Our telecom customers want one unit that turns mains into -48 V for their radio and transmission gear and keeps the standby battery charged. I'd like us to make a rectifier power shelf for that, about 3,000 a year. It goes in a 19-inch rack to IEC 60297: 4U high, slots 465.1 mm apart, 450 mm between the posts. It can be 450 mm deep at most, counting whatever sticks out. One fitter racks it, so keep it under 20 kg with the plug-in modules out. The cabinet keeps the weather off and moves air front to rear. Our air may leave at most 25 K warmer than it came in.

It must give 200 A continuously at 53.5 V from single-phase 200 to 240 V. Use the modules we already buy, rectifiers and a controller: 84.5 wide, 42 high, 318 mm deep, at most 2 kg for a rectifier and 1 kg for the controller, each with a card plug at the back and a latch that hooks into the floor. A rectifier gives up to 3,000 W and 62.5 A at 95.5% efficiency and has its own fan. Changing one, live and from the front, should take under two minutes. Customers need twelve load circuits: two of 63 A, four of 32 and two of 16 that stay on to the end, plus two of 32 and two of 16 that may go early in a long outage. Add two battery strings of up to 125 A and a 16 A mains feed for a service outlet. Each circuit is protected and can be switched off from the front. Load returns are up to 25 mm², battery returns 50 mm² with M6 lugs. Losing the controller must never cut off the loads or the battery. Expect lightning surges on the mains and on the DC cables.

Aim for a works cost of 900 euros without modules. We're a normal power-equipment firm: machining, moulding, board assembly and wiring here or nearby, plus casting, extrusion, plating, painting and all the usual sheet-metal work.

# The design

Sizes are in mm: x from the middle, y back from the front face, z up from the underside.

**1. What 200 A asks for**
- At 53.5 V a 3,000 W rectifier gives 56 A. Three make 168 A, so I need four, and the controller makes five modules.
- Output is 53.5 V x 200 A = 10.7 kW. At 95.5% efficiency the shelf draws 11.2 kW and sheds about 500 W.
- A 25 K rise needs 500 / (1.2 x 1005 x 25) = 17 l/s of air.
- I size copper for about 3 A/mm² and never over 5 at a neck.

**2. The breaker row fills the width, so the modules go underneath**
- Breakers protect and switch each circuit in one unit. Twelve 18 mm poles, two 27 mm battery poles, the mains gear and two end stops take 402 mm of rail.
- The alternative is modules in two storeys beside the breakers. Three columns at 86.4 pitch leave 172 mm of the 431 inside. The 402 mm of rail would then need three rows, each 81 high, and 4U holds only two.
- So five modules stand in one row under a deck, with the breakers above. The compartment is open on top, and each side wall has a cable notch.
- Dividers leave a rectifier 0.7 to 0.9 of side play, and the deck leaves 0.6 above it.

**3. Getting 200 A out of four sockets**
- Live swapping calls for blind-mate sockets on a backplane. The controller's socket stands 8 aside, so nothing mates in the wrong bay.
- A board that carried all the current would need 50 mm² a pole at 4 A/mm². Four 4 oz layers are 0.56 thick, so that is 89 mm of width a pole on a board only 60 deep.
- So each bay's copper carries only its own 62.5 A, to one terminal a pole. Two 16 x 5 copper bars collect the bays.
- Each bar is tapped off between bays, so no section carries more than three rectifiers: 187.5 A, which is 2.3 A/mm², or 4.0 beside a screw hole. One piece with two pairs of tapped holes serves both poles, which saves a part number.

**4. Mains stays off the DC board**
- Mains comes in near the right end of the row, through a two-pole 125 A breaker and a distribution block. From there 4 mm² pairs run to shrouded contacts on top of the sockets.
- Only 17.5 is free between breaker and lined deck, too little to bend a 9.5 mm cable. Angled pin lugs turn both feeds rearward.
- A mains arrester sits on the rail. A varistor board protects the DC bus.

**5. Who is dropped, and what a dead controller does**
- The priority breakers hang directly on the negative bar. The other four sit behind one contactor, and the battery behind a shunt and a second contactor.
- Normally open contactors would drop out with a blown fuse or a pulled controller. I use normally closed ones: power is needed only to disconnect.
- Each thin lead that leaves the live bus has its own fuse beside the tap.

**6. Bars at one level**
- Main bars are 28 x 3 tinned copper: 84 mm², 2.4 A/mm² at 200 A. The worst neck is at the two-screw feet, 44 mm² and 4.5 A/mm².
- Insulating posts stand as high as the contactor terminals, 50 above the deck, so the bars bolt up flat.
- Combs feed the breakers from below through upright fingers. A DC breaker lifts 12.5 off its finger and comes out to the front alone.

**7. Fourteen returns in 300 mm**
- Lugs at 26 pitch would need 364 mm for twelve loads and two batteries. About 300 is free left of the mains gear. Smaller lugs for the loads could stand closer, but the installer would have to crimp each one.
- Load returns therefore go into folded steel cage clamps at 13 pitch. There are fifteen, and each opens 8.5 for 25 mm².
- The two battery lugs bolt from above onto a ledge on the same bar. A polycarbonate shield roofs the live combs beneath.

**8. Sheet metal for 20 kg and 900 euros**
- Chassis sheet is 1.2 galvanised steel, about 7 kg. In 2 mm it would gain nearly 5 kg and use up the allowance.
- Most M4 threads run in extruded collars, since 1.2 holds under two turns.
- The rack ears and the breaker carrier are 2 mm.
- At 3,000 a year I don't want dedicated press tools for large sheets, so these are turret-punched or laser-cut, then folded. Dies go to the small repeated pieces.

**9. Front and rear**
- The front panel swings down 90 degrees on two pivots and closes with two captive screws.
- The rear wall has 512 hexagons, 6.2 across flats, which open 170 cm².

**Making**
- Shell, tray, deck, rear wall, top strip, carrier, surge bracket: turret punch, brake.
- Front panel, ears: laser, brake; then powder or zinc.
- Dividers (12,000 a year), notch covers (6,000): stamped.
- Cage clamps (45,000): multi-slide, tapped through both lapped ends, case-hardened, zinc-plated, baked.
- Combs, bars, earth plate: laser, brake, tin. Collector bars: sawn, drilled, tapped, tinned.
- Liner and shield: die-cut polycarbonate.
- Backplane, surge board, signal board: FR4, assembled and soldered.
- Bought: modules, sockets, breakers, contactors, shunt, insulators, rail, arrester, fasteners.

**Assembly**
1. Stake the dividers to tray and deck; screw in the backplane and collector bars.
2. Fit contactors, posts, mains block, earth plate, bars and combs on the deck.
3. Lower the carrier with its mains switchgear onto the feed pins.
4. Fit shield, insulators, return bar and centre bar, then lay the harness while the top is open.
5. Lower the shell with its boards; close the rear; add top strip, ears and notch covers.
6. Set the DC breakers on their fingers, hang the panel, slide in the modules.

**Check against the brief**
- Rack: met. Slots 465.1 apart; 447.4 wide behind the ears; 177 high in 177.8.
- Depth: met, 401 over the panel knobs.
- Mass without modules: met by estimate, about 16 kg (steel 8, copper 2, switchgear and contactors 4, the rest 2).
- 200 A: four rectifiers can give 224 A at 53.5 V, and at 200 A no bar passes 4.5 A/mm². Temperatures are to be tested. At 200 V the mains breaker carries 11.2 kW / 200 V = 56 A, or 72 with the outlet, of its 125.
- Air rise: to be tested. The fans' free flow is 49 l/s against the 17 needed, before the modules' resistance.
- Circuits and return sizes: met for the loads, by twelve breakers as asked and fifteen 25 mm² cages, and for the battery returns, by two M6 bolts. Missed for the battery feed: two 125 A strings make 250 A through a 200 A contactor, which must become one for at least 250.
- Outlet feed: met for line and neutral. All six earth screws are taken, so the outlet's earth wire has none. The earth plate must get a seventh, facing forward above the breakers where the installer can reach it, so that the feed leaves the shelf complete.
- Swap under two minutes: to be tested.
- Controller lost: met if it is dead or pulled, both contactors stay closed. One that hangs could hold them open, so the signal board must release the coils when it falls silent.
- Surges: protection fitted on both sides, to be tested.
- Cost: not costed; the parts must be priced against the 900 euros before release. Turret punching, the shared collector bar and stock switchgear serve it.

**Weak spots**
- With one rectifier out, 168 A remains and the battery makes up the rest.
- The four rectifiers can pass 200 A while they recharge the battery. Above 222 A the bars' feet pass 5 A/mm². Without the controller to limit them they can reach 250 A, or 5.6 A/mm², so the feet must grow from 44 to at least 50 mm².
- With the controller dead, nothing saves the battery from deep discharge, so its loss must raise an alarm.
- The 125 A breaker is the only mains protection ahead of the rectifiers' own fuses, so the 4 mm² pairs must be checked for fault current. Each pair must also get its own fuse at the mains block, sized to protect the wire; that takes room and adds cost.
- The shield ends at y 200. Live bars behind it can be reached from above through the opening, so installers must isolate first. The shield must run on back over all the bars under the opening, with a support at its rear, or it would sag onto their bolts; the harness then needs a new path, and the contactors beneath a temperature test.

The model that follows doesn't have these changes yet. Covering the live bars, fusing the rectifiers' mains wires, the larger contactor, the heavier feet, the coil release, the alarm for a lost controller and the extra earth screw all hold up its release.

design.py (build123d, millimetres) builds the pieces and their assembly, and ends with product, the parts list, where each made piece names the folder of its shop programs. Its other words: bodies: what moves as one, the first standing still; joins: how the copies of a body hold; joints: a tree, each at 0 in the pose drawn; after: joints that move first; holds_by: the pair that keeps a setting, or hand, or load; stops: copies that meet at the end of a range; cables: drawn only; order: each copy with the way it comes from, and how far; show: about six seconds of the product at work; stands: false if it is held, hung or bolted down; mounted: what a wall, door or bench holds; comes_out: pulls right out; yearly: how many are made in a year; spec: the ratings, loads, sizes and flows of such a product; turn: leaves its place by turning; tools: tool points with their payload. Part 1 of 3:

FILE: design.py
"""Embedded -48 V rectifier shelf: 19 inch, 4U, 200 A. x = 0 is the middle, y = 0 the front face."""
from math import cos, radians, sin, tan

from build123d import *


SIDES = (-1, 1)
UP, DOWN, FRONT, REAR = (0, 0, 1), (0, 0, -1), (0, -1, 0), (0, 1, 0)
STANDING = (Align.CENTER, Align.CENTER, Align.MIN)
HANGING = (Align.CENTER, Align.CENTER, Align.MAX)
CUT = Mode.SUBTRACT


def both(half, about=0):
    return about - half, about + half


BUS_VOLTS, BUS_AMPS, RECTIFIER_AMPS = 53.5, 200, 62.5

# Sheet and bar; inside bend radii are one thickness, and what nests in the shell is bent to +0 / -0.4 in width
T, EAR_T, CARRIER_T, BAR_T, BAR_W = 1.2, 2, 2, 3, 28
H, BEND = T / 2, 2 * T
COLLAR_H = 1.3
CLEAR = {3: 3.4, 4: 4.5, 5: 5.5, 6: 6.6, 8: 9}
STANDOFF_D, CLINCH_D = 4.2, {4: 5.4, 6: 8.7}

# Shell
WALL, DEPTH, TOP, SKIRT = 218, 388, 175, 46
INNER = WALL - T
SHOULDER = TOP - 3.5
OPENING, COVER_Y, LIP = 205, 257, 9
NOTCH_Y, NOTCH_W, NOTCH_Z, NOTCH_R = 117, 80, 130, 25
TOP_HOLE_X, TOP_HOLE_YS, TOP_STANDOFF_YS, FLANGE_R = 211, (71, 263, 313), (167, 184), 3
GUARD_T, GUARD_LEG = 0.8, 3
COVER_PITCH, COVER_SCREW_Z, COVER_R = 94, 155, 4

# Bays, controller first; the module's sizes are its maker's own
BAY_PITCH, MODULE_W, MODULE_H, MODULE_D = 86.4, 84.5, 42, 318
MODULE_EDGE, MODULE_LEAD = 1.2, 1.5  # its long edges clear the tray's bends, and its rear edges lead it into the bay
BAYS = [i * BAY_PITCH for i in range(-2, 3)]
DIVIDERS = [x + BAY_PITCH / 2 for x in BAYS[:-1]]
STAKE_H = 0.5
FLOOR_TOP = STAKE_H + T
DECK_Z = FLOOR_TOP + MODULE_H + 0.6
DECK_TOP = DECK_Z + T
DECK_D, RIM_Y, RIM_Z, TRAY_D = 316, 28, 62, 366
FLOOR_TABS, DECK_TABS, TAB_L = (45, 260), (128, 298), 12
STOP_L, STOP_W, STOP_H = 20, 4, 3.5
BEZEL_D, GRILLE_D, FAN_X, FAN_Y, FAN_D = 28, 39, 11, 6, 28
HANDLE_X, HANDLE_PIVOT, HANDLE_SWING = 38.2, (5, 5), 40
HOOK_Y, HOOK_H, HOOK_PLAY, SEAT_W = 14, 1.6, 0.6, 3
LOCK_X, LOCK_Z = 33.5, 36
LAMP_ZS = (14, 20.5, 27)
CARD_W, CARD_L, CARD_T, CARD_Z = 46, 12, 1.6, 13
CARD_SHIFT = 8  # the controller's card and socket stand aside, so that no module mates in the wrong bay
SOCKET_XS = [BAYS[0] + CARD_SHIFT, *BAYS[1:]]
JACK_X, JACK_ZS, DISPLAY_X, KEY_X, KEY_ZS = -29, (13, 29), -1.5, 30, (9.5, 16, 22.5, 29)

# Rack ears: IEC 60297, 19 inch 4U
RACK_W, RACK_PITCH, RACK_ZS, RACK_SLOT = 482.6, 465.1, (37.7, 139.3), (11, 7)
EAR_Z, EAR_TOP, EAR_D = 8, 161, 60

# Front panel and top strip
PIVOT_WASHER_T = 1  # the panel turns between nylon washers, which lock nuts draw snug
DOOR_X, DOOR_Z, DOOR_D = INNER - PIVOT_WASHER_T, 48.5, 12
PIVOT_Y, PIVOT_Z, PIVOT_D = 10, 62.5, 5
DOOR_SWING, DOOR_TAIL, DOOR_STOP_D = 90, 7, 7.1  # open, the tails of its side flanges bear on a standoff in each wall
THUMB_X, THUMB_Z, SLEEVE_D = 206, 165, 6.4
STRIP_END, VENT_D, VENT_PITCH, VENT_COUNT, VENT_GAP = 63, 5, (7.5, 7), (54, 6), (6, 4)
VENT_Y = 19.5  # first row, 2 t clear of the bend
GROMMET_AT, GROMMET_HOLE = (-178, 30), 22
HEX_AF, HEX_PITCH, HEX_COUNT, HEX_Z = 6.2, (13, 3.75), (32, 16), 11

# Breakers on an IEC 60715 top-hat rail, 35 x 7.5
POLE, BREAKER_H, RAIL_Z, RAIL_L = 18, 81, 104, 410
CARRIER_Y, CARRIER_Z, CARRIER_TOP, FOOT_Y = 99, 66, 141, 113
RAIL_Y = CARRIER_Y - 7.5
ROW_START, CLAMP_Y = -189, RAIL_Y - 20
BREAKER_Y, BREAKER_Z = RAIL_Y - 43.5, RAIL_Z - BREAKER_H / 2
BREAKER_TOP = BREAKER_Z + BREAKER_H
LOAD_XS = [ROW_START + POLE * (i + 0.5) for i in range(12)]
WIDE_POLE, BLOCK_W = 1.5 * POLE, 8
BATTERY_XS = [ROW_START + 12 * POLE + WIDE_POLE * (i + 0.5) for i in range(2)]
OUTLET_X = BATTERY_XS[-1] + (WIDE_POLE + POLE) / 2
OUTLET_N_X = OUTLET_X + (POLE + BLOCK_W) / 2
MAINS_X = OUTLET_N_X + BLOCK_W / 2 + WIDE_POLE
ARRESTER_X = MAINS_X + WIDE_POLE + POLE
END_STOP_XS = (ROW_START - BLOCK_W / 2, ARRESTER_X + POLE + BLOCK_W / 2)
LEVER_Y, LEVER_SWING = BREAKER_Y - 16, 60

# Line and neutral, 25 mm2, leave the mains breaker rearward on angled pin lugs; the carrier's last leg stands between them
FEED_D, PIN_W, BOOT_D, BOOT_DROP, BOOT_L = 9.5, 9, 12, 7, 24
MAINS_LUGS = [Pos(x, CLAMP_Y, BREAKER_Z) for x in both(WIDE_POLE / 2, MAINS_X)]
CARRIER_LEGS = {**dict.fromkeys(DIVIDERS[:-1], 16), MAINS_X: 12}  # place and width

# Mains distribution block: a pole each for line and neutral, with one way in and six out
SPLIT_X, SPLIT_Y, SPLIT_W, SPLIT_H = 130, 164, 36, 42
SPLIT_INS = [Vector(SPLIT_X + s * SPLIT_W / 4, SPLIT_Y - SPLIT_W / 2, DECK_TOP + 18) for s in SIDES]
SPLIT_OUTS = [[Vector(way.X + dx, SPLIT_Y + dy, DECK_TOP + SPLIT_H) for dy in (-11, 0, 11) for dx in both(4)] for way in SPLIT_INS]

# Negative side: contactors and posts bring all joints to one level
POST_H, POST_FEET, FOOT_T = 50, 38, 3
LEVEL = DECK_TOP + POST_H
COMB_Z, RISER_Y = 54.5, CARRIER_Y + 11
PRIORITY_X, SHED_X, BATTERY_X = -100, 12, 72
SHUNT_Y, CONTACT_YS, BUS_Y, CONTACTOR_FEET = 130, (186, 226), 254, (162, 282)
FINGER_W, BATTERY_FINGER_W, FINGER_L = 7.4, 12, 12
LINER_SIZE, LINER_R, LINER_T = (378, 44), 3, 0.5
SHIELD_XS, SHIELD_END, SHIELD_Z, SHIELD_T, SHIELD_R = (-160, 100), 200, 112, 1, 3

# Return side
SPACER_XS, SPACER_Z, SPACER_L = (-146, -66, 0, 76), 132, 20
RETURN_Y = CARRIER_Y + CARRIER_T + SHIELD_T + SPACER_L
RETURN_Z, RETURN_ROOT, RETURN_TOP = 122, 148, 163
LEDGE_X, LEDGE_Y, LEDGE_TOP, LUG_PITCH = 38, 146, 124, 26  # takes the lugs of two 50 mm2 battery returns, bolted from above
CAGE_PITCH, CAGE_W, CAGE_H, CAGE_PLAY = 13, 12.4, 11, 0.15
CAGE_GAP, CAGE_T, CAGE_LAP, CAGE_SCREW_L = 8.5, 2, 0.1, 14  # opens for 25 mm2
CAGE_THREAD = 2 * CAGE_T + CAGE_LAP
CAGE_FRONT = -CAGE_GAP - CAGE_PLAY - CAGE_THREAD
CENTRE_X, CENTRE_Z = -30, 133.5
CAGE_Z = RETURN_ROOT + CAGE_H / 2
TIP_T, KEEPER_LEG = 2, 3.7  # the fingers' tips are thinned, so that the keeper lies below the wire's face
FINGER_XS = {s: [CENTRE_X + s * (21.5 + CAGE_PITCH * i) for i in range(9)] for s in SIDES}
CAGE_XS = FINGER_XS[-1] + FINGER_XS[1][:5] + FINGER_XS[1][-1:]
EARTH_X, EARTH_W, EARTH_Y, EARTH_TOP = 177, 42, 130, 158.5
EARTH_FOOT = 58

# Boards
BOARD_T = 1.6
BACKPLANE_W, BACKPLANE_D, BACKPLANE_T = 424, 60, 2
BACKPLANE_AT = Location((0, 324, STAKE_H + 6))
BACKPLANE_TOP = BACKPLANE_AT.position.Z + BACKPLANE_T
BACKPLANE_HOLES = [(x, 8) for x in (-206.5, *DIVIDERS, 206.5)] + [(x, 52) for x in (-150, -50, 52, 150)]
SOCKET_W, SOCKET_Y, SOCKET_D, SOCKET_H, SOCKET_FLOAT = 56, 320, 22, 13, 0.6
CARD_LEVEL, CONTACT_T, CONTACT_PINCH = FLOOR_TOP + CARD_Z - BACKPLANE_TOP, 0.3, 0.2
SHROUD_XS, SHROUD_Y, SHROUD_H = (24, 16, 8), 8, 6  # line, neutral, earth
# Each rectifier has a terminal for each pole, and a collector bar joins the four; 0 V first, then -48 V
TERMINAL_W, TERMINAL_DXS, TERMINAL_YS, TERMINAL_HS = 12, (-9, 16), (376, 353), (20, 12)
TERMINALS = [[Pos(bay + dx, y, BACKPLANE_TOP) for bay in BAYS[1:]] for dx, y in zip(TERMINAL_DXS, TERMINAL_YS)]
COLLECTOR_W, COLLECTOR_T, FOOT_PITCH, FOOT_REACH = 16, 5, 15, 14
COLLECTORS = [pole[0] * Pos(0, 0, h) for pole, h in zip(TERMINALS, TERMINAL_HS)]
FEET = [Pos(x, y, BACKPLANE_TOP + h + COLLECTOR_T) for x, y, h in zip((CENTRE_X, BATTERY_X), TERMINAL_YS, TERMINAL_HS)]
COLLECTOR_ENDS = -COLLECTOR_W / 2, 3 * BAY_PITCH + COLLECTOR_W / 2
COLLECTOR_HOLES = [Pos(i * BAY_PITCH, 0, COLLECTOR_T) for i in range(4)]
COLLECTOR_TAPS = [bar.inverse() * foot * Pos(dx, 0) for bar, foot in zip(COLLECTORS, FEET) for dx in both(FOOT_PITCH / 2)]
SURGE_SIZE, SURGE_HOLES, BRACKET_Y = (102, 32), [(4, 12), (94, 27)], 240
SURGE_AT = Location(Plane((99, BRACKET_Y + H - 8, 130), x_dir=(1, 0, 0), z_dir=FRONT))
SURGE_TERMINALS = {"J1": (30, 9), "J2": (96, 9), "J3": (15, 9)}
VARISTORS = [(66 + 4.5 * i, 10) for i in range(6)]
FUSES = [(50.5, 7 + 9 * i) for i in range(3)]
SURGE_PLUGS = {"J4": (6, 26), "J5": (15.5, 26), "J6": (68, 26), "J7": (84, 26)}
SIGNAL_SIZE = (80, 65)
SIGNAL_HOLES = [(x, y) for x in (5, 75) for y in (5, 60)]
SIGNAL_AT = Location(Plane((-WALL + 10, 246, 98), x_dir=REAR, z_dir=(1, 0, 0)))
SIGNAL_PLUGS = {"J1": (14, 18), "J2": (14, 47), "J3": (45, 17), "J4": (57, 8.25), "J5": (67, 25.75), "J6": (58, 32)}
LINK = ["LINK_48", "ALARM", "STRING1", "STRING2", "LOADS", "SHUNT_N", "SHUNT_P", "TEMP1", "TEMP2", "TEMP_COM",
        "RELAY1", "RELAY2", "RELAY3", "RELAY_COM", "DRIVE1", "DRIVE2"]  # the lines between signal board and controller
LINK_AT = (SOCKET_XS[0], 40)
POST_TOP, LUG_T = 6, 0.8
SLEEVE_XS, SLEEVE_Y, SLEEVE_Z, SLEEVE_L = (135, 149), 120, 120, 34
LOOM_X, LOOM_Y, TIE_ZS = -196, 174, (104, 130)
CLIP_X, CLIP_Y = 196, 40
DECK_TRIM_X, CARRIER_TRIM_XS = 135, both(20, MAINS_X)  # where the mains wires pass a cut edge
SPARE_PLUGS, SPARE_RECEPTACLE = [(-190, 112, 146), (-192, 112, 124)], (-174, 128, 135)  # temperature probes; alarm contacts
TAP_FUSE_L = 30


def at(x, y, z, way=UP):
    return Location(Plane((x, y, z), z_dir=way))


def on_walls(x, spots, sides=SIDES):
    return [at(s * x, y, z, (s, 0, 0)) for s in sides for y, z in spots]


def lifted(places, by):
    return [p * Pos(0, 0, by) for p in places]


def on_board(board, spots, z=0):
    return [board * Pos(x, y, z) for x, y in spots]


# Fasteners: each place lies on the outer face that it bears on, z pointing away from the work
RIM_SCREW_Z, EAR_SCREW_YS = 54.5, (36, 52)
EAR_LOW = on_walls(WALL, [(y, RIM_SCREW_Z) for y in EAR_SCREW_YS])
STRIP_SCREW_YS = (24, 51)
EAR_HIGH = on_walls(WALL, [(y, 163.5) for y in STRIP_SCREW_YS])
PIVOTS = on_walls(WALL, [(PIVOT_Y, PIVOT_Z)])
DOOR_STOPS = on_walls(WALL, [(PIVOT_Y + 9.5, PIVOT_Z + DOOR_TAIL + DOOR_STOP_D / 2)])
DECK_SCREWS = on_walls(WALL, [(180, RIM_SCREW_Z), (300, RIM_SCREW_Z)])
CARRIER_SCREWS = on_walls(WALL, [(FOOT_Y, 78), (FOOT_Y, 112)])
REAR_SCREWS = on_walls(WALL, [(376, 60), (376, 160)])
BRACKET_SCREWS = on_walls(WALL, [(y, 156) for y in (193, 219, 256, 296)], [1])
COVER_SCREWS = on_walls(WALL, [(NOTCH_Y + s * COVER_PITCH / 2, COVER_SCREW_Z) for s in SIDES])
THUMBS = [at(s * THUMB_X, 0, THUMB_Z, FRONT) for s in SIDES]
RAIL_SCREWS = [at(x, CARRIER_Y, RAIL_Z, FRONT) for x in (-180, -60, 60, 180)]
SPACER_SCREWS = [at(x, CARRIER_Y, SPACER_Z, FRONT) for x in SPACER_XS]
RETURN_SCREWS = [at(x, RETURN_Y + BAR_T, SPACER_Z, REAR) for x in SPACER_XS]
CENTRE_SCREWS = [at(CENTRE_X + dx, RETURN_Y, z, FRONT) for dx, z in ((-5, 149), (5, 135))]
# Two battery returns, then both ends of the earth link
RETURN_BOLTS = [*[at(x, LEDGE_Y, LEDGE_TOP) for x in both(LUG_PITCH / 2, LEDGE_X)],
                at(93, RETURN_Y + BAR_T, 135, REAR), at(EARTH_X, EARTH_Y + BAR_T, 114, REAR)]
EARTH_LEADS = [at(EARTH_X + dx, EARTH_Y + BAR_T, z, REAR) for z in (64, 88) for dx in (-13, 0, 13)]  # one for each earth wire
SENSE_SCREWS = [at(CENTRE_X + dx, y, CENTRE_Z + BAR_T / 2) for dx, y in ((-7, 295), (7, 306), (-7, 317))]
CARRIER_STUDS = [at(x, FOOT_Y, DECK_TOP) for x in CARRIER_LEGS]
CONTACTOR_STUDS = [at(x, y, DECK_TOP) for x in (SHED_X, BATTERY_X) for y in CONTACTOR_FEET]
EARTH_STUDS = [at(EARTH_X + dx, EARTH_Y + dy, DECK_TOP) for dx, dy in ((-11, 16), (11, EARTH_FOOT - 8))]
POSTS = [at(PRIORITY_X, BUS_Y, DECK_TOP), at(BATTERY_X, SHUNT_Y, DECK_TOP)]
CONTACT_BOLTS = [at(x, y, LEVEL + BAR_T) for x in (SHED_X, BATTERY_X) for y in CONTACT_YS]
POST_BOLTS = lifted(POSTS, POST_H + 2 * BAR_T)
POST_STUDS = [post * Pos(dx, 0) for post in POSTS for dx in both(POST_FEET / 2)]
SPLIT_STUDS = [at(SPLIT_X + s * 12, SPLIT_Y + s * (SPLIT_W / 2 + 6), DECK_TOP) for s in SIDES]
FOOT_STUDS = CONTACTOR_STUDS + EARTH_STUDS + POST_STUDS + SPLIT_STUDS
COLLECTOR_SCREWS = [bar * hole for bar in COLLECTORS for hole in COLLECTOR_HOLES]
FOOT_SCREWS = [foot * Pos(dx, 0, BAR_T) for foot in FEET for dx in both(FOOT_PITCH / 2)]
EARTH_BOLT = at(EARTH_X + 5, EARTH_Y, 146.5, FRONT)
TOP_STANDOFFS = [at(s * TOP_HOLE_X, y, TOP, DOWN) for s in SIDES for y in TOP_STANDOFF_YS]
FLOOR_STANDOFFS = on_board(BACKPLANE_AT, BACKPLANE_HOLES, -6)
SURGE_STANDOFFS = on_board(SURGE_AT, SURGE_HOLES, -8)
SIGNAL_STANDOFFS = on_board(SIGNAL_AT, SIGNAL_HOLES, -10)
OPTION_STANDOFFS = [at(-WALL, y, 153, (1, 0, 0)) for y in (197, 222)]  # for an optional board
DOOR_BOND = at(EARTH_X, 7.5, DOOR_Z + T)
BUNDLE_TIE = at(118, 150, 153, (-0.4, 0.75, -0.5))
# Each thin lead that leaves the live bus is fused beside its tap; z points away from the tap: bus feed, battery feed, both shunt leads
TAP_FUSES = [at(-130, BUS_Y, 105, (-1, 0, 0)), at(36, 162, 92, DOWN), at(50, 148, 92, DOWN), at(50, 162, 92, DOWN)]
SURGE_FUSE = at(94, CONTACT_YS[1], 105, (1, 0, 0))


# Features that many pieces share
def strip(plane, line, start, end, t=T, tight=1):
    """Folded sheet: its middle line is drawn in the plane, and runs from start to end across it; tight is the inside radius over t."""
    way, points = sum(plane.z_dir), [Vector(p) for p in line]
    pen = points[0]
    with BuildPart() as folded:
        with BuildSketch(plane.offset(way * start)):
            with BuildLine():
                for before, corner, after in zip(points, points[1:], points[2:]):
                    back, on = (before - corner).normalized(), (after - corner).normalized()
                    setback = (tight + 0.5) * t / tan(radians(back.get_angle(on) / 2))
                    Line(pen, corner + back * setback)
                    TangentArc(corner + back * setback, corner + on * setback, tangent=-back)
                    pen = corner + on * setback
                Line(pen, points[-1])
            trace(line_width=t)
        extrude(amount=end - start, dir=plane.z_dir * way)
    return folded.part


def block(xs, ys, zs, mode=Mode.ADD):
    with Locations((min(xs), min(ys), min(zs))):
        Box(*(max(v) - min(v) for v in (xs, ys, zs)), align=Align.MIN, mode=mode)


def holes(places, d, reach=7):
    with Locations(*places):
        Cylinder(d / 2, 2 * reach, mode=CUT)


def collars(places, under, d=4, t=T):
    """Extruded and tapped holes, in a sheet whose far face lies so deep under the places."""
    with Locations(*lifted(places, -under)):
        Cylinder((d + t) / 2, COLLAR_H, align=HANGING)
    holes(lifted(places, -under), d, t + 1)


def cross_recess(z, size):
    with Locations((0, 0, z)):
        Box(size, size / 5, size / 2.5, align=HANGING, mode=CUT)
        Box(size / 5, size, size / 2.5, align=HANGING, mode=CUT)


def tab_slots(ys):
    with Locations(*[(x, y, 0) for x in DIVIDERS for y in ys]):
        Box(T + 0.3, TAB_L + 0.3, DECK_TOP, align=STANDING, mode=CUT)


# Chassis
def make_tray():
    x, z = INNER - H, STAKE_H + H
    with BuildPart() as tray:
        add(strip(Plane.XZ, [(-x, RIM_Z), (-x, z), (x, z), (x, RIM_Z)], 2, TRAY_D))
        block(both(WALL), (0, RIM_Y), (DECK_Z, RIM_Z), CUT)
        block(both(INNER - 4), (TRAY_D, DEPTH - 1.5), (STAKE_H, FLOOR_TOP))
        holes(EAR_LOW + DECK_SCREWS, CLEAR[4])
        holes(FLOOR_STANDOFFS, STANDOFF_D)
        tab_slots(FLOOR_TABS)
        # Each bay has a latch seat, and a lanced bridge as its stop
        with Locations(*[(bay + HANDLE_X, HOOK_Y - HOOK_PLAY, 0) for bay in BAYS]):
            Box(SEAT_W, 14, 5, align=(Align.CENTER, Align.MIN, Align.MIN), mode=CUT)
        for face, mode in ((FLOOR_TOP, Mode.ADD), (STAKE_H, CUT)):
            with BuildSketch(Plane.XZ.offset(-MODULE_D)):
                with Locations(*[(bay, face) for bay in BAYS]):
                    Trapezoid(STOP_L, STOP_H, 45, align=(Align.CENTER, Align.MIN))
            extrude(amount=-STOP_W, mode=mode)
    return tray.part


def make_divider(staked=True):
    # Ties the floor to the deck and guides two modules
    head_w, head_h = (2 * T, STAKE_H) if staked else (T, 2 * STAKE_H)
    with BuildPart() as divider:
        block(both(H), (8, DECK_D - 6), (FLOOR_TOP, DECK_Z))
        for ys, face, way in (FLOOR_TABS, STAKE_H, -1), (DECK_TABS, DECK_TOP, 1):
            for y in ys:
                block(both(H), both(TAB_L / 2, y), (face - way * T, face))
                block(both(head_w / 2), both(TAB_L / 2, y), (face, face + way * head_h))
    return divider.part


def make_deck():
    x, z = INNER - T - H, DECK_Z + H
    with BuildPart() as deck:
        add(strip(Plane.XZ, [(-x, RIM_Z), (-x, z), (x, z), (x, RIM_Z)], RIM_Y, DECK_D - 4))
        add(strip(Plane.YZ, [(0, z), (DECK_D - H, z), (DECK_D - H, RIM_Z)], *both(x - 3)))
        collars(EAR_LOW + DECK_SCREWS, 3 * T)
        holes(CARRIER_STUDS + FOOT_STUDS, 4)
        tab_slots(DECK_TABS)
    return deck.part


def notch(grow=0):
    """The cable notch of a side wall, as a sketch in y and z."""
    with BuildSketch() as outline:
        with Locations((NOTCH_Y, NOTCH_Z - grow)):
            RectangleRounded(NOTCH_W + 2 * grow, 100, NOTCH_R + grow, align=(Align.CENTER, Align.MIN))
    return outline.sketch

def make_shell():
    x, z = WALL - H, TOP - H
    with BuildPart() as shell:
        add(strip(Plane.XZ, [(-x, SKIRT), (-x, z), (x, z), (x, SKIRT)], 0, DEPTH))
        block(both(OPENING), (0, COVER_Y + 8), (SHOULDER, TOP), CUT)
        block(both(WALL), (0, DOOR_D), (SHOULDER, TOP), CUT)
        add(strip(Plane.YZ, [(COVER_Y + H, TOP - LIP), (COVER_Y + H, z), (COVER_Y + 8, z)], *both(OPENING - 3)))
        extrude(Plane.YZ * notch(), WALL, both=True, mode=CUT)
        fillet(shell.edges().filter_by(Axis.Z).filter_by_position(Axis.X, *both(OPENING + 1))
               .filter_by_position(Axis.Y, *both(NOTCH_W / 2 + 1, NOTCH_Y)), FLANGE_R)
        holes(EAR_LOW + EAR_HIGH + DECK_SCREWS + CARRIER_SCREWS + REAR_SCREWS + BRACKET_SCREWS, CLEAR[4])
        holes(PIVOTS, CLEAR[PIVOT_D])
        holes(DOOR_STOPS, DOOR_STOP_D)
        holes(TOP_STANDOFFS + SIGNAL_STANDOFFS + OPTION_STANDOFFS, STANDOFF_D)
        holes([at(s * TOP_HOLE_X, y, TOP) for s in SIDES for y in TOP_HOLE_YS], CLEAR[3])
        collars(COVER_SCREWS, T)
    return shell.part


def honeycomb():
    """Middles of the rear vents, in x and z."""
    (px, pz), (nx, nz) = HEX_PITCH, HEX_COUNT
    return [((i - nx / 2 + 0.25 + j % 2 / 2) * px, HEX_Z + j * pz) for i in range(nx) for j in range(nz)]


def make_rear_wall():
    x, y, z = INNER - H, DEPTH - H, TOP - T - H
    with BuildSketch() as cell:
        RegularPolygon(HEX_AF / 2, 6, major_radius=False)
    with BuildPart() as wall:
        add(strip(Plane.XY, [(-x, TRAY_D + 2), (-x, y), (x, y), (x, TRAY_D + 2)], STAKE_H, z - 3))
        add(strip(Plane.YZ, [(y, STAKE_H), (y, z), (y - 12, z)], *both(x - 3)))
        collars(REAR_SCREWS, 2 * T)
        with BuildSketch(Plane.XZ.offset(-DEPTH)):
            with Locations(*honeycomb()):
                add(cell.sketch)
        extrude(amount=T, mode=CUT)
    return wall.part


def vents():
    """Middles of the top strip's vents; a corner is left whole for the grommet."""
    (px, py), (nx, ny) = VENT_PITCH, VENT_COUNT
    return [((i - (nx - 1) / 2) * px, VENT_Y + j * py) for i in range(nx) for j in range(ny)
            if i >= VENT_GAP[0] or j >= VENT_GAP[1]]


def make_top_strip():
    # A channel, each flange screwed to both walls
    x, front, rear, z, low = INNER - H, DOOR_D + H, STRIP_END - H, TOP - H, 156
    with BuildPart() as top:
        add(strip(Plane.YZ, [(front, low), (front, z), (rear, z), (rear, low)], *both(OPENING - 0.5)))
        for y, end in (front, STRIP_SCREW_YS[0] + 7), (rear, STRIP_SCREW_YS[1] - 7):
            add(strip(Plane.XY, [(-x, end), (-x, y), (x, y), (x, end)], low, SHOULDER))
        block(both(THUMB_X - 12), (0, STRIP_END), (low, low + 4), CUT)  # lets a screwdriver reach the cage clamps
        collars(EAR_HIGH, 2 * T)
        collars(THUMBS, DOOR_D + T)
        holes([at(*GROMMET_AT, TOP)], GROMMET_HOLE)
        holes([at(*spot, TOP) for spot in vents()], VENT_D)
    return top.part


def make_front_panel():
    x, low, high = DOOR_X - H, DOOR_Z + H, TOP - H
    with BuildPart() as panel:
        add(strip(Plane.YZ, [(DOOR_D + 2, low), (H, low), (H, high), (DOOR_D - 0.3, high)], *both(DOOR_X - BEND - 0.6)))
        add(strip(Plane.XY, [(-x, PIVOT_Y + DOOR_TAIL), (-x, H), (x, H), (x, PIVOT_Y + DOOR_TAIL)], DOOR_Z + 3, TOP - 3))
        block(both(WALL), (DOOR_D - 0.3, RIM_Y), (PIVOT_Z + 6, TOP), CUT)
        holes(PIVOTS, PIVOT_D + 0.3)
        holes(THUMBS, SLEEVE_D)
        holes([DOOR_BOND], 4)
    return panel.part


def make_ear(side):
    x = side * (WALL + EAR_T / 2)
    with BuildPart() as ear:
        add(strip(Plane.XY, [(x, EAR_D), (x, EAR_T / 2), (side * RACK_W / 2, EAR_T / 2)], EAR_Z, EAR_TOP, EAR_T))
        block(both(EAR_T / 2, x), (2 * EAR_T + 1, EAR_D), (EAR_TOP, SHOULDER))
        chamfer(ear.edges().filter_by(Axis.Y).filter_by(lambda e: abs(e.center().X) > RACK_W / 2 - 1), 2)
        fillet(ear.edges().filter_by(Axis.X).group_by(Axis.Z)[-1], 4)
        with BuildSketch(Plane.XZ):
            with Locations(*[(side * RACK_PITCH / 2, z) for z in RACK_ZS]):
                SlotOverall(*RACK_SLOT)
        extrude(amount=-EAR_T, mode=CUT)
        holes(EAR_LOW + EAR_HIGH, CLEAR[4])
        holes(PIVOTS, PIVOT_D + 0.3)
    return ear.part


def make_left_ear():
    return make_ear(-1)


def make_right_ear():
    return make_ear(1)


def make_notch_cover():
    """Lies on x = 0, its hem outward."""
    z, length = TOP - BEND, COVER_PITCH + 14
    with BuildPart() as cover:
        with BuildSketch(Plane.XZ):
            with BuildLine():
                Line((H, NOTCH_Z - 8), (H, z))
                ThreePointArc((H, z), (H + 1.5 * T, z + 1.5 * T), (H + 3 * T, z))
                Line((H + 3 * T, z), (H + 3 * T, z - 6))
            trace(line_width=T)
        extrude(amount=length / 2, both=True)
        fillet(cover.edges().filter_by(Axis.X).group_by(Axis.Z)[0], COVER_R)
        holes([at(0, s * COVER_PITCH / 2, COVER_SCREW_Z, (1, 0, 0)) for s in SIDES], CLEAR[4])
    return cover.part


def make_edge_guard():
    with BuildPart() as guard:
        extrude(Plane.YZ * (notch(GUARD_LEG) - notch(-GUARD_T)), H + GUARD_T, both=True)
        extrude(Plane.YZ * (notch(GUARD_LEG + 1) - notch()), H, both=True, mode=CUT)
        split(bisect_by=Plane.XY.offset(SHOULDER), keep=Keep.BOTTOM)
    return guard.part


def make_grommet():
    groove = GROMMET_HOLE / 2
    with BuildPart() as grommet:
        with BuildSketch(Plane.XZ) as section:
            Polygon((0, -1.6), (9, -1.6), (9, -3), (13, -3), (13, -T), (groove, -T), (groove, 0), (14.8, 0), (14.8, 2),
                    (10, 2), (10, -0.8), (0, -0.8), align=None)
            fillet(section.vertices().group_by(Axis.Y)[-1], 1.8)
        revolve(axis=Axis.Z)
        with Locations((0, 0, -0.8)):
            Box(17, 0.6, 0.8, mode=CUT)
            Box(0.6, 17, 0.8, mode=CUT)
    return grommet.part


def make_thumb_sleeve():
    """The captive screw's sleeve; its end seats on the top strip."""
    # The ring and spring that keep the screw in it aren't drawn
    with BuildPart() as sleeve:
        Cylinder(4, 5, align=STANDING)
        Cylinder((SLEEVE_D + 0.05) / 2, DOOR_D, align=HANGING)
        Cylinder(2.1, 30, mode=CUT)
    return sleeve.part


def make_thumb_screw():
    with BuildPart() as screw:
        with BuildSketch(Plane.XY.offset(5)):
            Circle(5)
            with PolarLocations(5.1, 24):
                Circle(0.45, mode=CUT)
        extrude(amount=7)
        with Locations((0, 0, 5)):
            Cylinder(4.5, 8, align=STANDING)
            Cylinder(2, DOOR_D + 8, align=HANGING)
        cross_recess(13, 5)
    return screw.part


def make_carrier():
    # Bears the breaker rail and the return bar, and is the deck's cross beam
    t = CARRIER_T
    x, y, z = INNER - t / 2, CARRIER_Y + t / 2, DECK_TOP + t / 2
    with BuildPart() as carrier:
        add(strip(Plane.XY, [(-x, FOOT_Y + 7), (-x, y), (x, y), (x, FOOT_Y + 7)], CARRIER_Z, NOTCH_Z - 10, t))
        block(both(x - 6), both(t / 2, y), (CARRIER_Z, CARRIER_TOP))
        for leg, width in CARRIER_LEGS.items():
            add(strip(Plane.YZ, [(y, CARRIER_Z), (y, z), (FOOT_Y + 7, z)], *both(width / 2, leg), t))
        collars(CARRIER_SCREWS, T + t, t=t)
        collars(RAIL_SCREWS, t, t=t)
        holes(SPACER_SCREWS, CLEAR[5])
        holes(CARRIER_STUDS, CLEAR[4])
    return carrier.part


def make_surge_bracket():
    # Its top runs back under the cover as a gusset to the wall
    x, z, left, low, sill = INNER - H, TOP - LIP - 1, 93, 134, 149
    with BuildPart() as bracket:
        add(strip(Plane.XY, [(left, BRACKET_Y), (x, BRACKET_Y), (x, 186)], low, z - 2.4))
        add(strip(Plane.YZ, [(BRACKET_Y, low), (BRACKET_Y, z), (BRACKET_Y + 8, z)], left, OPENING))
        add(strip(Plane.XZ, [(left, z), (x, z), (x, sill)], BRACKET_Y + 8, BRACKET_Y + 64))
        block((OPENING, WALL), (0, BRACKET_Y - 10), (low, sill), CUT)
        holes(BRACKET_SCREWS, CLINCH_D[4])
        holes(SURGE_STANDOFFS, STANDOFF_D)
    return bracket.part


def make_liner():
    # Insulates the deck under the combs
    with BuildPart() as liner:
        with BuildSketch():
            RectangleRounded(*LINER_SIZE, LINER_R)
        extrude(amount=LINER_T)
    return liner.part


def make_shield():
    # Roofs the live combs, so that nothing dropped at the return bar reaches them; the return insulators clamp it
    y, z = CARRIER_Y + CARRIER_T + SHIELD_T / 2, SHIELD_Z + SHIELD_T / 2
    with BuildPart() as shield:
        add(strip(Plane.YZ, [(y, CARRIER_TOP), (y, z), (SHIELD_END, z)], *SHIELD_XS, SHIELD_T))
        fillet(shield.edges().filter_by(Axis.Z).group_by(Axis.Y)[-1], SHIELD_R)
        holes(SPACER_SCREWS, CLEAR[5])
    return shield.part


# Copper
def make_comb(fingers, finger_w, tail_x, bolt_y, seat):
    # Fingers rise into the breakers; the tail runs under the carrier and up to its bolt
    z, spine_y = seat + BAR_T / 2, CLAMP_Y + 7
    with BuildPart() as comb:
        for x in fingers:
            add(strip(Plane.YZ, [(CLAMP_Y, BREAKER_Z + FINGER_L), (CLAMP_Y, COMB_Z), (spine_y, COMB_Z)], *both(finger_w / 2, x), BAR_T))
        ends = fingers[0] - finger_w / 2, max(fingers[-1] + finger_w / 2, tail_x + BAR_W / 2)
        block(ends, (spine_y, CARRIER_Y - 4), both(BAR_T / 2, COMB_Z))
        add(strip(Plane.YZ, [(spine_y, COMB_Z), (RISER_Y, COMB_Z), (RISER_Y, z), (bolt_y + 13, z)], *both(BAR_W / 2, tail_x), BAR_T))
        holes([at(tail_x, bolt_y, z)], CLEAR[8])
    return comb.part


def make_priority_comb():
    return make_comb(LOAD_XS[:8], FINGER_W, PRIORITY_X, BUS_Y, LEVEL + BAR_T)


def make_shed_comb():
    return make_comb(LOAD_XS[8:], FINGER_W, SHED_X, CONTACT_YS[0], LEVEL)


def make_battery_comb():
    return make_comb(BATTERY_XS, BATTERY_FINGER_W, BATTERY_X, SHUNT_Y, LEVEL + BAR_T)


def make_collector():
    # Either pole's bar; each uses one of the two pairs of tapped holes
    with BuildPart() as bar:
        block(COLLECTOR_ENDS, both(COLLECTOR_W / 2), (0, COLLECTOR_T))
        holes(COLLECTOR_HOLES, CLEAR[6])
        holes(COLLECTOR_TAPS, 6)
    return bar.part


def foot_line(foot):
    """The end of a bar's middle line: its foot lies on a collector."""
    _, y, z = foot.position
    return [(y - FOOT_REACH, z + BAR_T / 2), (y + COLLECTOR_W / 2, z + BAR_T / 2)]


def make_negative_bar():
    z, w, knee, near, drop = LEVEL + BAR_T / 2, BAR_W / 2, 278, CONTACT_YS[1], TERMINAL_YS[1] - FOOT_REACH
    line = [(near, z), (knee, z), (drop, z - (drop - knee) * tan(radians(30))), *foot_line(FEET[1])]
    with BuildPart() as bar:
        with BuildSketch(Plane.XY.offset(LEVEL)) as plan:
            Polygon((BATTERY_X + w, near - w), (BATTERY_X + w, near + w), (CENTRE_X - w, near + w), (CENTRE_X - w, BUS_Y + w),
                    (PRIORITY_X - 2 * w, BUS_Y + w), (PRIORITY_X - 2 * w, BUS_Y - w), (CENTRE_X - 3 * w, BUS_Y - w),
                    (CENTRE_X - 3 * w, near - w), align=None)
            fillet(plan.vertices().filter_by_position(Axis.X, -WALL, 0), 3)
        extrude(amount=BAR_T, dir=UP)
        add(strip(Plane.YZ, line, *both(w, BATTERY_X), BAR_T))
        holes([CONTACT_BOLTS[1], CONTACT_BOLTS[3], POST_BOLTS[0]], CLEAR[8])
        holes(FOOT_SCREWS[2:], CLEAR[6])
    return bar.part


def make_centre_bar():
    """The 0 V riser, from the backplane over the top of the return bar."""
    y, peak = RETURN_Y - BAR_T / 2, 170
    line = [(y, RETURN_Z + 2), (y, peak), (y + peak - CENTRE_Z, CENTRE_Z), (TERMINAL_YS[0] - FOOT_REACH, CENTRE_Z), *foot_line(FEET[0])]
    with BuildPart() as bar:
        add(strip(Plane.YZ, line, *both(BAR_W / 2, CENTRE_X), BAR_T))
        holes(CENTRE_SCREWS + [at(CENTRE_X - 6, 237, CENTRE_Z), at(CENTRE_X + 6, 250, CENTRE_Z)], CLEAR[6], 4)
        holes(FOOT_SCREWS[:2], CLEAR[6])
        holes(SENSE_SCREWS, 3)
    return bar.part


def make_return_bar(thinned=True):
    fingers, y, z = FINGER_XS[-1] + FINGER_XS[1], RETURN_Y + BAR_T / 2, LEDGE_TOP - BAR_T / 2
    root = LEDGE_TOP + 1.5 * BAR_T
    with BuildPart() as bar:
        with BuildSketch(Plane.XZ.offset(-RETURN_Y)):
            with Locations((CENTRE_X, RETURN_Z)):
                Rectangle(max(fingers) - min(fingers) + CAGE_PITCH, RETURN_ROOT - RETURN_Z, align=(Align.CENTER, Align.MIN))
                Rectangle(BAR_W - 2, 36, align=(Align.CENTER, Align.MIN))
            with Locations(*[(x, RETURN_Z) for x in fingers]):
                Rectangle(FINGER_W, RETURN_TOP - RETURN_Z, align=(Align.CENTER, Align.MIN))
        extrude(amount=-BAR_T)
        block(both(LUG_PITCH + BAR_T, LEDGE_X), both(BAR_T, y), (RETURN_Z, root), CUT)
        add(strip(Plane.YZ, [(y, root), (y, z), (LEDGE_Y + 11, z)], *both(LUG_PITCH, LEDGE_X), BAR_T))
        if thinned:
            block(both(WALL), (RETURN_Y + TIP_T, RETURN_Y + BAR_T), (RETURN_TOP - KEEPER_LEG, RETURN_TOP), CUT)
        holes(RETURN_SCREWS, CLEAR[5])
        holes(CENTRE_SCREWS + RETURN_BOLTS[:3], CLINCH_D[6])
    return bar.part


def make_cage():
    """Strip folded round the finger, whose face is y = 0, and tapped through its lapped ends.
    Its screw bears on the finger, and draws the cage's back onto the wire behind it."""
    x, back, outer = (CAGE_W - CAGE_T) / 2, BAR_T + CAGE_PLAY + CAGE_T / 2, CAGE_FRONT + CAGE_T / 2
    inner = outer + CAGE_T + CAGE_LAP
    with BuildPart() as cage:
        add(strip(Plane.XY, [(3.5, inner), (-x, inner), (-x, back), (x, back), (x, outer), (-x, outer)], *both(CAGE_H / 2), CAGE_T, 0.5))
        holes([at(0, CAGE_FRONT, 0, FRONT)], 5, CAGE_THREAD + 1)
    return cage.part


def make_trim(length, t, leg=2):
    """Clip-on trim over the top edge of a sheet or bar, whose front is y = 0."""
    with BuildPart() as trim:
        block(both(length / 2), (-0.8, t + 0.8), (-leg, 0.8))
        block(both(length / 2), (0, t), (-leg, 0), CUT)
    return trim.part


def make_earth_plate():
    y, z = EARTH_Y + BAR_T / 2, DECK_TOP + BAR_T / 2
    with BuildPart() as plate:
        add(strip(Plane.YZ, [(y, EARTH_TOP), (y, z), (EARTH_Y + EARTH_FOOT, z)], *both(EARTH_W / 2, EARTH_X), BAR_T))
        fillet(plate.edges().filter_by(Axis.Y).group_by(Axis.Z)[-1], 3)
        holes([EARTH_BOLT], CLEAR[8])
        holes(RETURN_BOLTS[3:], CLINCH_D[6])
        holes(EARTH_LEADS, 4)
        holes(EARTH_STUDS, CLEAR[4])
    return plate.part


# Boards
def make_board(size, spots, t=BOARD_T, left=0):
    with BuildPart() as board:
        with BuildSketch():
            with Locations((left, 0)):
                Rectangle(*size, align=Align.MIN)
            with Locations(*spots):
                Circle(1.6, mode=CUT)
        extrude(amount=t)
    return board.part


def make_backplane():
    return make_board((BACKPLANE_W, BACKPLANE_D), BACKPLANE_HOLES, BACKPLANE_T, -BACKPLANE_W / 2)


def make_surge_board():
    return make_board(SURGE_SIZE, SURGE_HOLES)


def make_signal_board():
    return make_board(SIGNAL_SIZE, SIGNAL_HOLES)


def make_varistor():
    with BuildPart() as varistor:
        with Locations((0, 0, 8.5)):
            Cylinder(6.5, 3.8, rotation=(0, 90, 0))
        fillet(varistor.edges().filter_by(GeomType.CIRCLE), 1.5)
        with Locations(*[(-0.7 * s, 3.75 * s) for s in SIDES]):
            Cylinder(0.6, 6, align=STANDING)
    return varistor.part


def make_fuse():
    with BuildPart() as fuse:
        Box(23, 8, 11, align=STANDING)
        fillet(fuse.edges().group_by(Axis.Z)[-1], 2.5)
    return fuse.part


def make_board_terminal():
    with BuildPart() as terminal:
        Box(7.5, 7.5, POST_TOP, align=STANDING)
        Hole(1.5)
    return terminal.part


def make_lug():
    """Insulated ring lug; its barrel points to -y."""
    with BuildPart() as lug:
        Cylinder(3.2, LUG_T, align=STANDING)
        block(both(2), (-8, 0), (0, LUG_T))
        with Locations(at(0, -7, 1.5, FRONT)):
            Cylinder(3.3, 14, align=STANDING)
        holes([Location()], 3.2)
    return lug.part

def make_mains_lug():
    """Angled pin lug, about the mouth of its clamp; a boot covers all that stands out of the breaker."""
    with BuildPart() as lug:
        block(both(PIN_W / 2), both(BAR_T / 2), (0, FINGER_L))
        block(both(PIN_W / 2 + 1), both(BAR_T), (-BOOT_DROP, 0))
        with Locations(at(0, -BAR_T, -BOOT_DROP, REAR)):
            Cylinder(BOOT_D / 2, BAR_T + BOOT_L, align=STANDING)
    return lug.part


def make_receptacle():
    with BuildPart() as receptacle:
        Cylinder(2.5, 10, align=STANDING)
        block(both(4), both(1.8), (9, 19))
        block(both(3.3), both(0.5), (12, 19), CUT)
    return receptacle.part


def make_cable_tie(r=4.6):
    with BuildPart() as tie:
        Cylinder(r + 1, 2.5)
        Cylinder(r, 2.5, mode=CUT)
        block((r + 0.4, r + 4.4), both(2), both(2))
    return tie.part


def make_tap_fuse():
    with BuildPart() as holder:
        Cylinder(4.5, TAP_FUSE_L, align=STANDING)
        Cylinder(5, TAP_FUSE_L / 3, align=STANDING)
    return holder.part


def make_cable_clip():
    with BuildPart() as clip:
        Box(12, 10, 1.5, align=STANDING)
        Box(6, 4, 9, align=STANDING)
        holes([at(0, 0, 5.5, REAR)], 3.2)
    return clip.part


def make_plug():
    with BuildPart() as plug:
        Box(22, 10, 9)
        block(both(4), both(3), (0, 7))
        with GridLocations(4.2, 1, 4, 1), Locations((0, -5, 0)):
            Box(3, 8, 3, mode=CUT)
    return plug.part


def make_socket():
    # Blind-mate card socket with a funnel; mains and earth wires latch into shrouds on its top
    mouth = CARD_W + 2, CARD_T + 2 * (SOCKET_FLOAT + CONTACT_T)
    with BuildPart() as socket:
        block(both(SOCKET_W / 2), (0, SOCKET_D), (0, SOCKET_H))
        block(both(mouth[0] / 2), (0, CARD_L), both(mouth[1] / 2, CARD_LEVEL), CUT)
        chamfer(socket.faces().sort_by(Axis.Y)[0].inner_wires()[0].edges(), 2)
        block(both(2), (0, CARD_L), (SOCKET_H, 2 * SOCKET_H))  # this rib stops the card of a module that is upside down
        with Locations(*[(x, SHROUD_Y, SOCKET_H) for x in SHROUD_XS]):
            Cylinder(3.6, SHROUD_H, align=STANDING)
            Cylinder(2.2, SHROUD_H, align=STANDING, mode=CUT)
    return socket.part


def make_socket_contacts():
    # The socket's row of contact springs, as one strip
    wall, pinch = (CARD_T + CONTACT_T) / 2 + SOCKET_FLOAT, (CARD_T + CONTACT_T) / 2 - CONTACT_PINCH
    leg = [(2.5, wall), (5, pinch), (10, wall), (CARD_L - CONTACT_T / 2, wall)]
    line = [(y, CARD_LEVEL + s * z) for s in SIDES for y, z in leg[::-s]]
    return strip(Plane.YZ, line, *both(CARD_W / 2 - 2), CONTACT_T)


def make_power_terminal(height):
    with BuildPart() as terminal:
        Box(TERMINAL_W, TERMINAL_W, height, align=STANDING)
        Hole(3)
    return terminal.part


# Plug-in modules, about the middle of their lower front edge
def latch_room():
    """The handle's slot, whose roof stops the hook, and the lock screw's thread."""
    y, z = HANDLE_PIVOT
    a = radians(HANDLE_SWING)
    roof = lambda s: (y + s * cos(a) - 3 * sin(a), z + s * sin(a) + 3 * cos(a))
    with BuildPart() as room:
        with BuildSketch(Plane.YZ.offset(HANDLE_X)):
            Polygon((-1, -1), (24, -1), (24, roof(19)[1]), roof(19), roof(5), (roof(5)[0], 40.5), (-1, 40.5), align=None)
        extrude(amount=0.8, both=True)
        with Locations(at(LOCK_X, 0, LOCK_Z, REAR)):
            Cylinder(1.5, 6, align=STANDING)
    return room.part


def make_handle():
    """Folded, its hook stands in the floor's latch seat; swung out, it frees the module and is its grip."""
    with BuildPart() as handle:
        with BuildSketch(Plane.YZ.offset(HANDLE_X)):
            Polygon((0, 4), (3, 2), (HOOK_Y, 2), (HOOK_Y, -HOOK_H), (HOOK_Y + 4, -HOOK_H), (HOOK_Y + 6, 2), (HOOK_Y + 6, 8), (6, 8),
                    (6, 40), (-T, 40), (-T, 12), (0, 10), align=None)
        extrude(amount=H, both=True)
        block((LOCK_X - 4, HANDLE_X), (-T, 0), (LOCK_Z - 3.5, 40))
        with Locations(at(LOCK_X, -T, LOCK_Z, FRONT)):
            Cylinder(3, 3, align=STANDING)
            Cylinder(1.6, 8, mode=CUT)
    return handle.part


def make_lock_screw():
    with BuildPart() as screw:
        Cylinder(2.6, 2.2, align=STANDING)
        fillet(screw.edges().sort_by(Axis.Z)[-1], 0.8)
        Cylinder(1.5, 7.2, align=HANGING)
        cross_recess(2.2, 3.2)
    return screw.part


def module_blank(front, rear):
    with BuildPart() as blank:
        block(both(MODULE_W / 2), (front, rear), (0, MODULE_H))
        chamfer(blank.edges().filter_by(Axis.Y), MODULE_EDGE)
    return blank.part


def make_module_case(vented, card_x=0):
    inside, end = both(MODULE_W / 2 - 1), MODULE_D - 2
    with BuildPart() as case:
        add(module_blank(BEZEL_D, MODULE_D))
        chamfer(case.faces().sort_by(Axis.Y)[-1].edges(), MODULE_LEAD)
        block(inside, (BEZEL_D, end), (1, MODULE_H - 1), CUT)
        block(both(CARD_W / 2, card_x), (MODULE_D, MODULE_D + CARD_L), both(CARD_T / 2, CARD_Z))
        # Its circuit board, and the parts on it
        block(inside, (FAN_Y + FAN_D, end), (1, 3))
        block(inside, (2 * BEZEL_D + FAN_Y, end), (1, CARD_Z))
        if vented:
            with Locations(at(0, end, 30.5) * Rot(90, 0, 0)), GridLocations(5.8, 5, 14, 4):
                Box(5, 4.2, 6, mode=CUT)
    return case.part


def make_rectifier_bezel():
    r, middle = GRILLE_D / 2, at(FAN_X, 0, MODULE_H / 2) * Rot(90, 0, 0)
    with BuildPart() as grille:
        with BuildSketch(Plane.XY.offset(-2)):
            Circle(7.5)
            Circle(6.3, mode=CUT)
            with Locations(*[(0, s * y) for s in SIDES for y in (6.9, 13.4)]):
                Rectangle(GRILLE_D, 1.1)
            with PolarLocations(13.5, 2, 90):
                Rectangle(14, 1.1)
            Rectangle(GRILLE_D + 1, 1.1)
            Circle(3.4)
            Circle(r + 0.5, mode=Mode.INTERSECT)
        extrude(amount=6)
        with Locations((0, 0, -77.5)):
            Sphere(80, rotation=(0, 90, 0), mode=Mode.INTERSECT)
    with BuildPart() as bezel:
        add(module_blank(0, BEZEL_D))
        chamfer(bezel.faces().sort_by(Axis.Y)[0].edges(), 0.6)
        block(both(20, FAN_X), (FAN_Y, BEZEL_D), both(20, MODULE_H / 2), CUT)
        holes([middle], GRILLE_D)
        add(middle * grille.part)
        block((-40, -13), (0, 0.3), (2, 39.5), CUT)
        add(make_rectifier_lamps(), mode=CUT)
        add(latch_room(), mode=CUT)
    return bezel.part


def make_rectifier_lamps():
    with BuildPart() as lamps:
        block(both(3, -28.5), (2, 3), (LAMP_ZS[0], LAMP_ZS[-1]))
        for z in LAMP_ZS:
            block(both(3, -28.5), (0.2, 3), both(0.7, z))
    return lamps.part


def make_fan():
    with BuildPart() as fan:
        Box(40, 40, FAN_D, align=HANGING)
        Cylinder(19, FAN_D, align=HANGING, mode=CUT)
        Cylinder(7.5, FAN_D, align=HANGING)
        with Locations((0, 0, -7)), PolarLocations(12.5, 5):
            Box(11, 10, 0.8, rotation=(60, 0, 0))
        with Locations((0, 0, -FAN_D)), PolarLocations(13, 3):
            Box(13, 1.5, 3, align=STANDING)
    return fan.part


def jack_body():
    with BuildPart() as body:
        block(both(8), (0, 20), both(7.2))
        block(both(9), (18, 20), both(7.2))
    return body.part


def make_controller_bezel():
    with BuildPart() as bezel:
        add(module_blank(0, BEZEL_D))
        chamfer(bezel.faces().sort_by(Axis.Y)[0].edges(), 0.6)
        with BuildSketch(Plane.XZ):
            with Locations((DISPLAY_X, MODULE_H / 2)):
                Rectangle(32, 36)
        extrude(amount=-2, taper=45, mode=CUT)
        block(both(9.5, JACK_X), (0, 0.6), both(17, MODULE_H / 2), CUT)
        for part in make_display(), make_keys(), make_controller_lamps(), latch_room():
            add(part, mode=CUT)
        for z in JACK_ZS:
            with Locations((JACK_X, 0, z)):
                add(jack_body(), mode=CUT)
    return bezel.part


def make_display():
    with BuildPart() as display:
        block(both(15, DISPLAY_X), (2, 5), both(17, MODULE_H / 2))
    return display.part


def make_keys():
    with BuildPart() as keys:
        with BuildSketch(Plane.XZ.offset(-3)):
            with Locations(*[(KEY_X, z) for z in KEY_ZS]):
                SlotOverall(8, 4.6)
        extrude(amount=5)
        fillet(keys.edges().group_by(Axis.Y)[0], 0.6)
        block(both(2, KEY_X), (2, 3), (KEY_ZS[0], KEY_ZS[-1]))
    return keys.part


def make_controller_lamps():
    with BuildPart() as lamps:
        block(both(1, 23), (2, 3), (LAMP_ZS[0], LAMP_ZS[-1]))
        with Locations(*[at(23, 0, z, REAR) for z in LAMP_ZS]):
            Cylinder(1.3, 3, align=STANDING)
    return lamps.part


def make_jack():
    """RJ45 jack, IEC 60603-7, latch upward."""
    with BuildPart() as jack:
        add(jack_body())
        block(both(5.95), (0, 8.8), (-5.2, 1.6), CUT)
        block(both(3.15), (0, 11), (0, 3.2), CUT)
        block(both(2.03), (0, 11), (0, 5), CUT)
        block(both(3.15), (2.4, 11), (0, 5), CUT)
    return jack.part


# Switchgear, about x = 0
def rail_foot(width):
    block(both(width), (RAIL_Y, CARRIER_Y), both(16, RAIL_Z), CUT)
    block(both(width), (RAIL_Y, RAIL_Y + 1.1), both(17.55, RAIL_Z), CUT)


def make_breaker(pole=POLE, poles=1, switched=True, combed=False, lugged=False):
    """On a comb it has a three-position rail clip: with that drawn back, it lifts off its finger and comes out to the front."""
    width, (finger, tunnel) = pole * poles - 0.2, (FINGER_W, 8) if pole == POLE else (BATTERY_FINGER_W, 11)
    with BuildPart() as breaker:
        block(both(width / 2), (BREAKER_Y, RAIL_Y + 3), (BREAKER_Z, BREAKER_TOP))
        block(both(width / 2), (LEVER_Y - 3, BREAKER_Y), both(22.5, RAIL_Z))
        rail_foot(width)
        if combed:
            block(both(width), (RAIL_Y, CARRIER_Y), (BREAKER_Z, RAIL_Z), CUT)  # the clip, under the rail, isn't drawn
        for i in range(poles):
            x = (i - (poles - 1) / 2) * pole
            block(both(finger / 2 + 0.3, x), both((BAR_T if combed or lugged else tunnel) / 2, CLAMP_Y), (BREAKER_Z, BREAKER_Z + FINGER_L + 1), CUT)
            block(both(finger / 2 + 0.3, x), both(tunnel / 2, CLAMP_Y), (BREAKER_TOP - FINGER_L - 1, TOP), CUT)
            holes([at(x, BREAKER_Y, RAIL_Z + s * 32, FRONT) for s in SIDES], 7)
        for s in SIDES if switched else ():
            add(make_lever(pole * poles + 0.4, s, 5.1), mode=CUT)
    return breaker.part


def make_lever(span=POLE, side=-1, hub=5):
    """Up is on."""
    with BuildPart() as lever:
        with Locations(Location((0, LEVER_Y, RAIL_Z), (side * LEVER_SWING / 2, 0, 0))):
            Cylinder(hub, span - 6, rotation=(0, 90, 0))
            Box(span - 6, 14, 4, align=(Align.CENTER, Align.MAX, Align.CENTER))
    return lever.part


def make_rail_block(wired=False):
    """An end stop or, wired, a feed-through terminal."""
    with BuildPart() as part:
        block(both(BLOCK_W / 2), (CLAMP_Y - 10, RAIL_Y + 3), both(22, RAIL_Z))
        rail_foot(BLOCK_W)
        if wired:
            holes([at(0, CLAMP_Y, z) for z in both(22, RAIL_Z)], 5, 10)
            holes([at(0, CLAMP_Y - 10, z, FRONT) for z in both(16, RAIL_Z)], 5, 4)
    return part.part


def make_mains_block():
    with BuildPart() as split:
        block(both(SPLIT_W / 2, SPLIT_X), both(SPLIT_W / 2, SPLIT_Y), (DECK_TOP, DECK_TOP + SPLIT_H))
        block(both(SPLIT_W / 2, SPLIT_X), both(SPLIT_W / 2 + 11, SPLIT_Y), (DECK_TOP, DECK_TOP + FOOT_T))
        holes([at(*way, FRONT) for way in SPLIT_INS], 10, 12)
        holes([at(*way) for pole in SPLIT_OUTS for way in pole], 5, 10)
        holes(SPLIT_STUDS, CLEAR[4])
    return split.part


def make_rail():
    with BuildPart() as rail:
        with BuildSketch(Plane.YZ):
            with Locations((RAIL_Y, RAIL_Z)):
                for depth, height, mode in ((1, 35, Mode.ADD), (7.5, 27, Mode.ADD), (6.5, 25, CUT)):
                    Rectangle(depth, height, align=(Align.MIN, Align.CENTER), mode=mode)
        extrude(amount=RAIL_L / 2, both=True)
        holes(RAIL_SCREWS, CLEAR[4])
    return rail.part
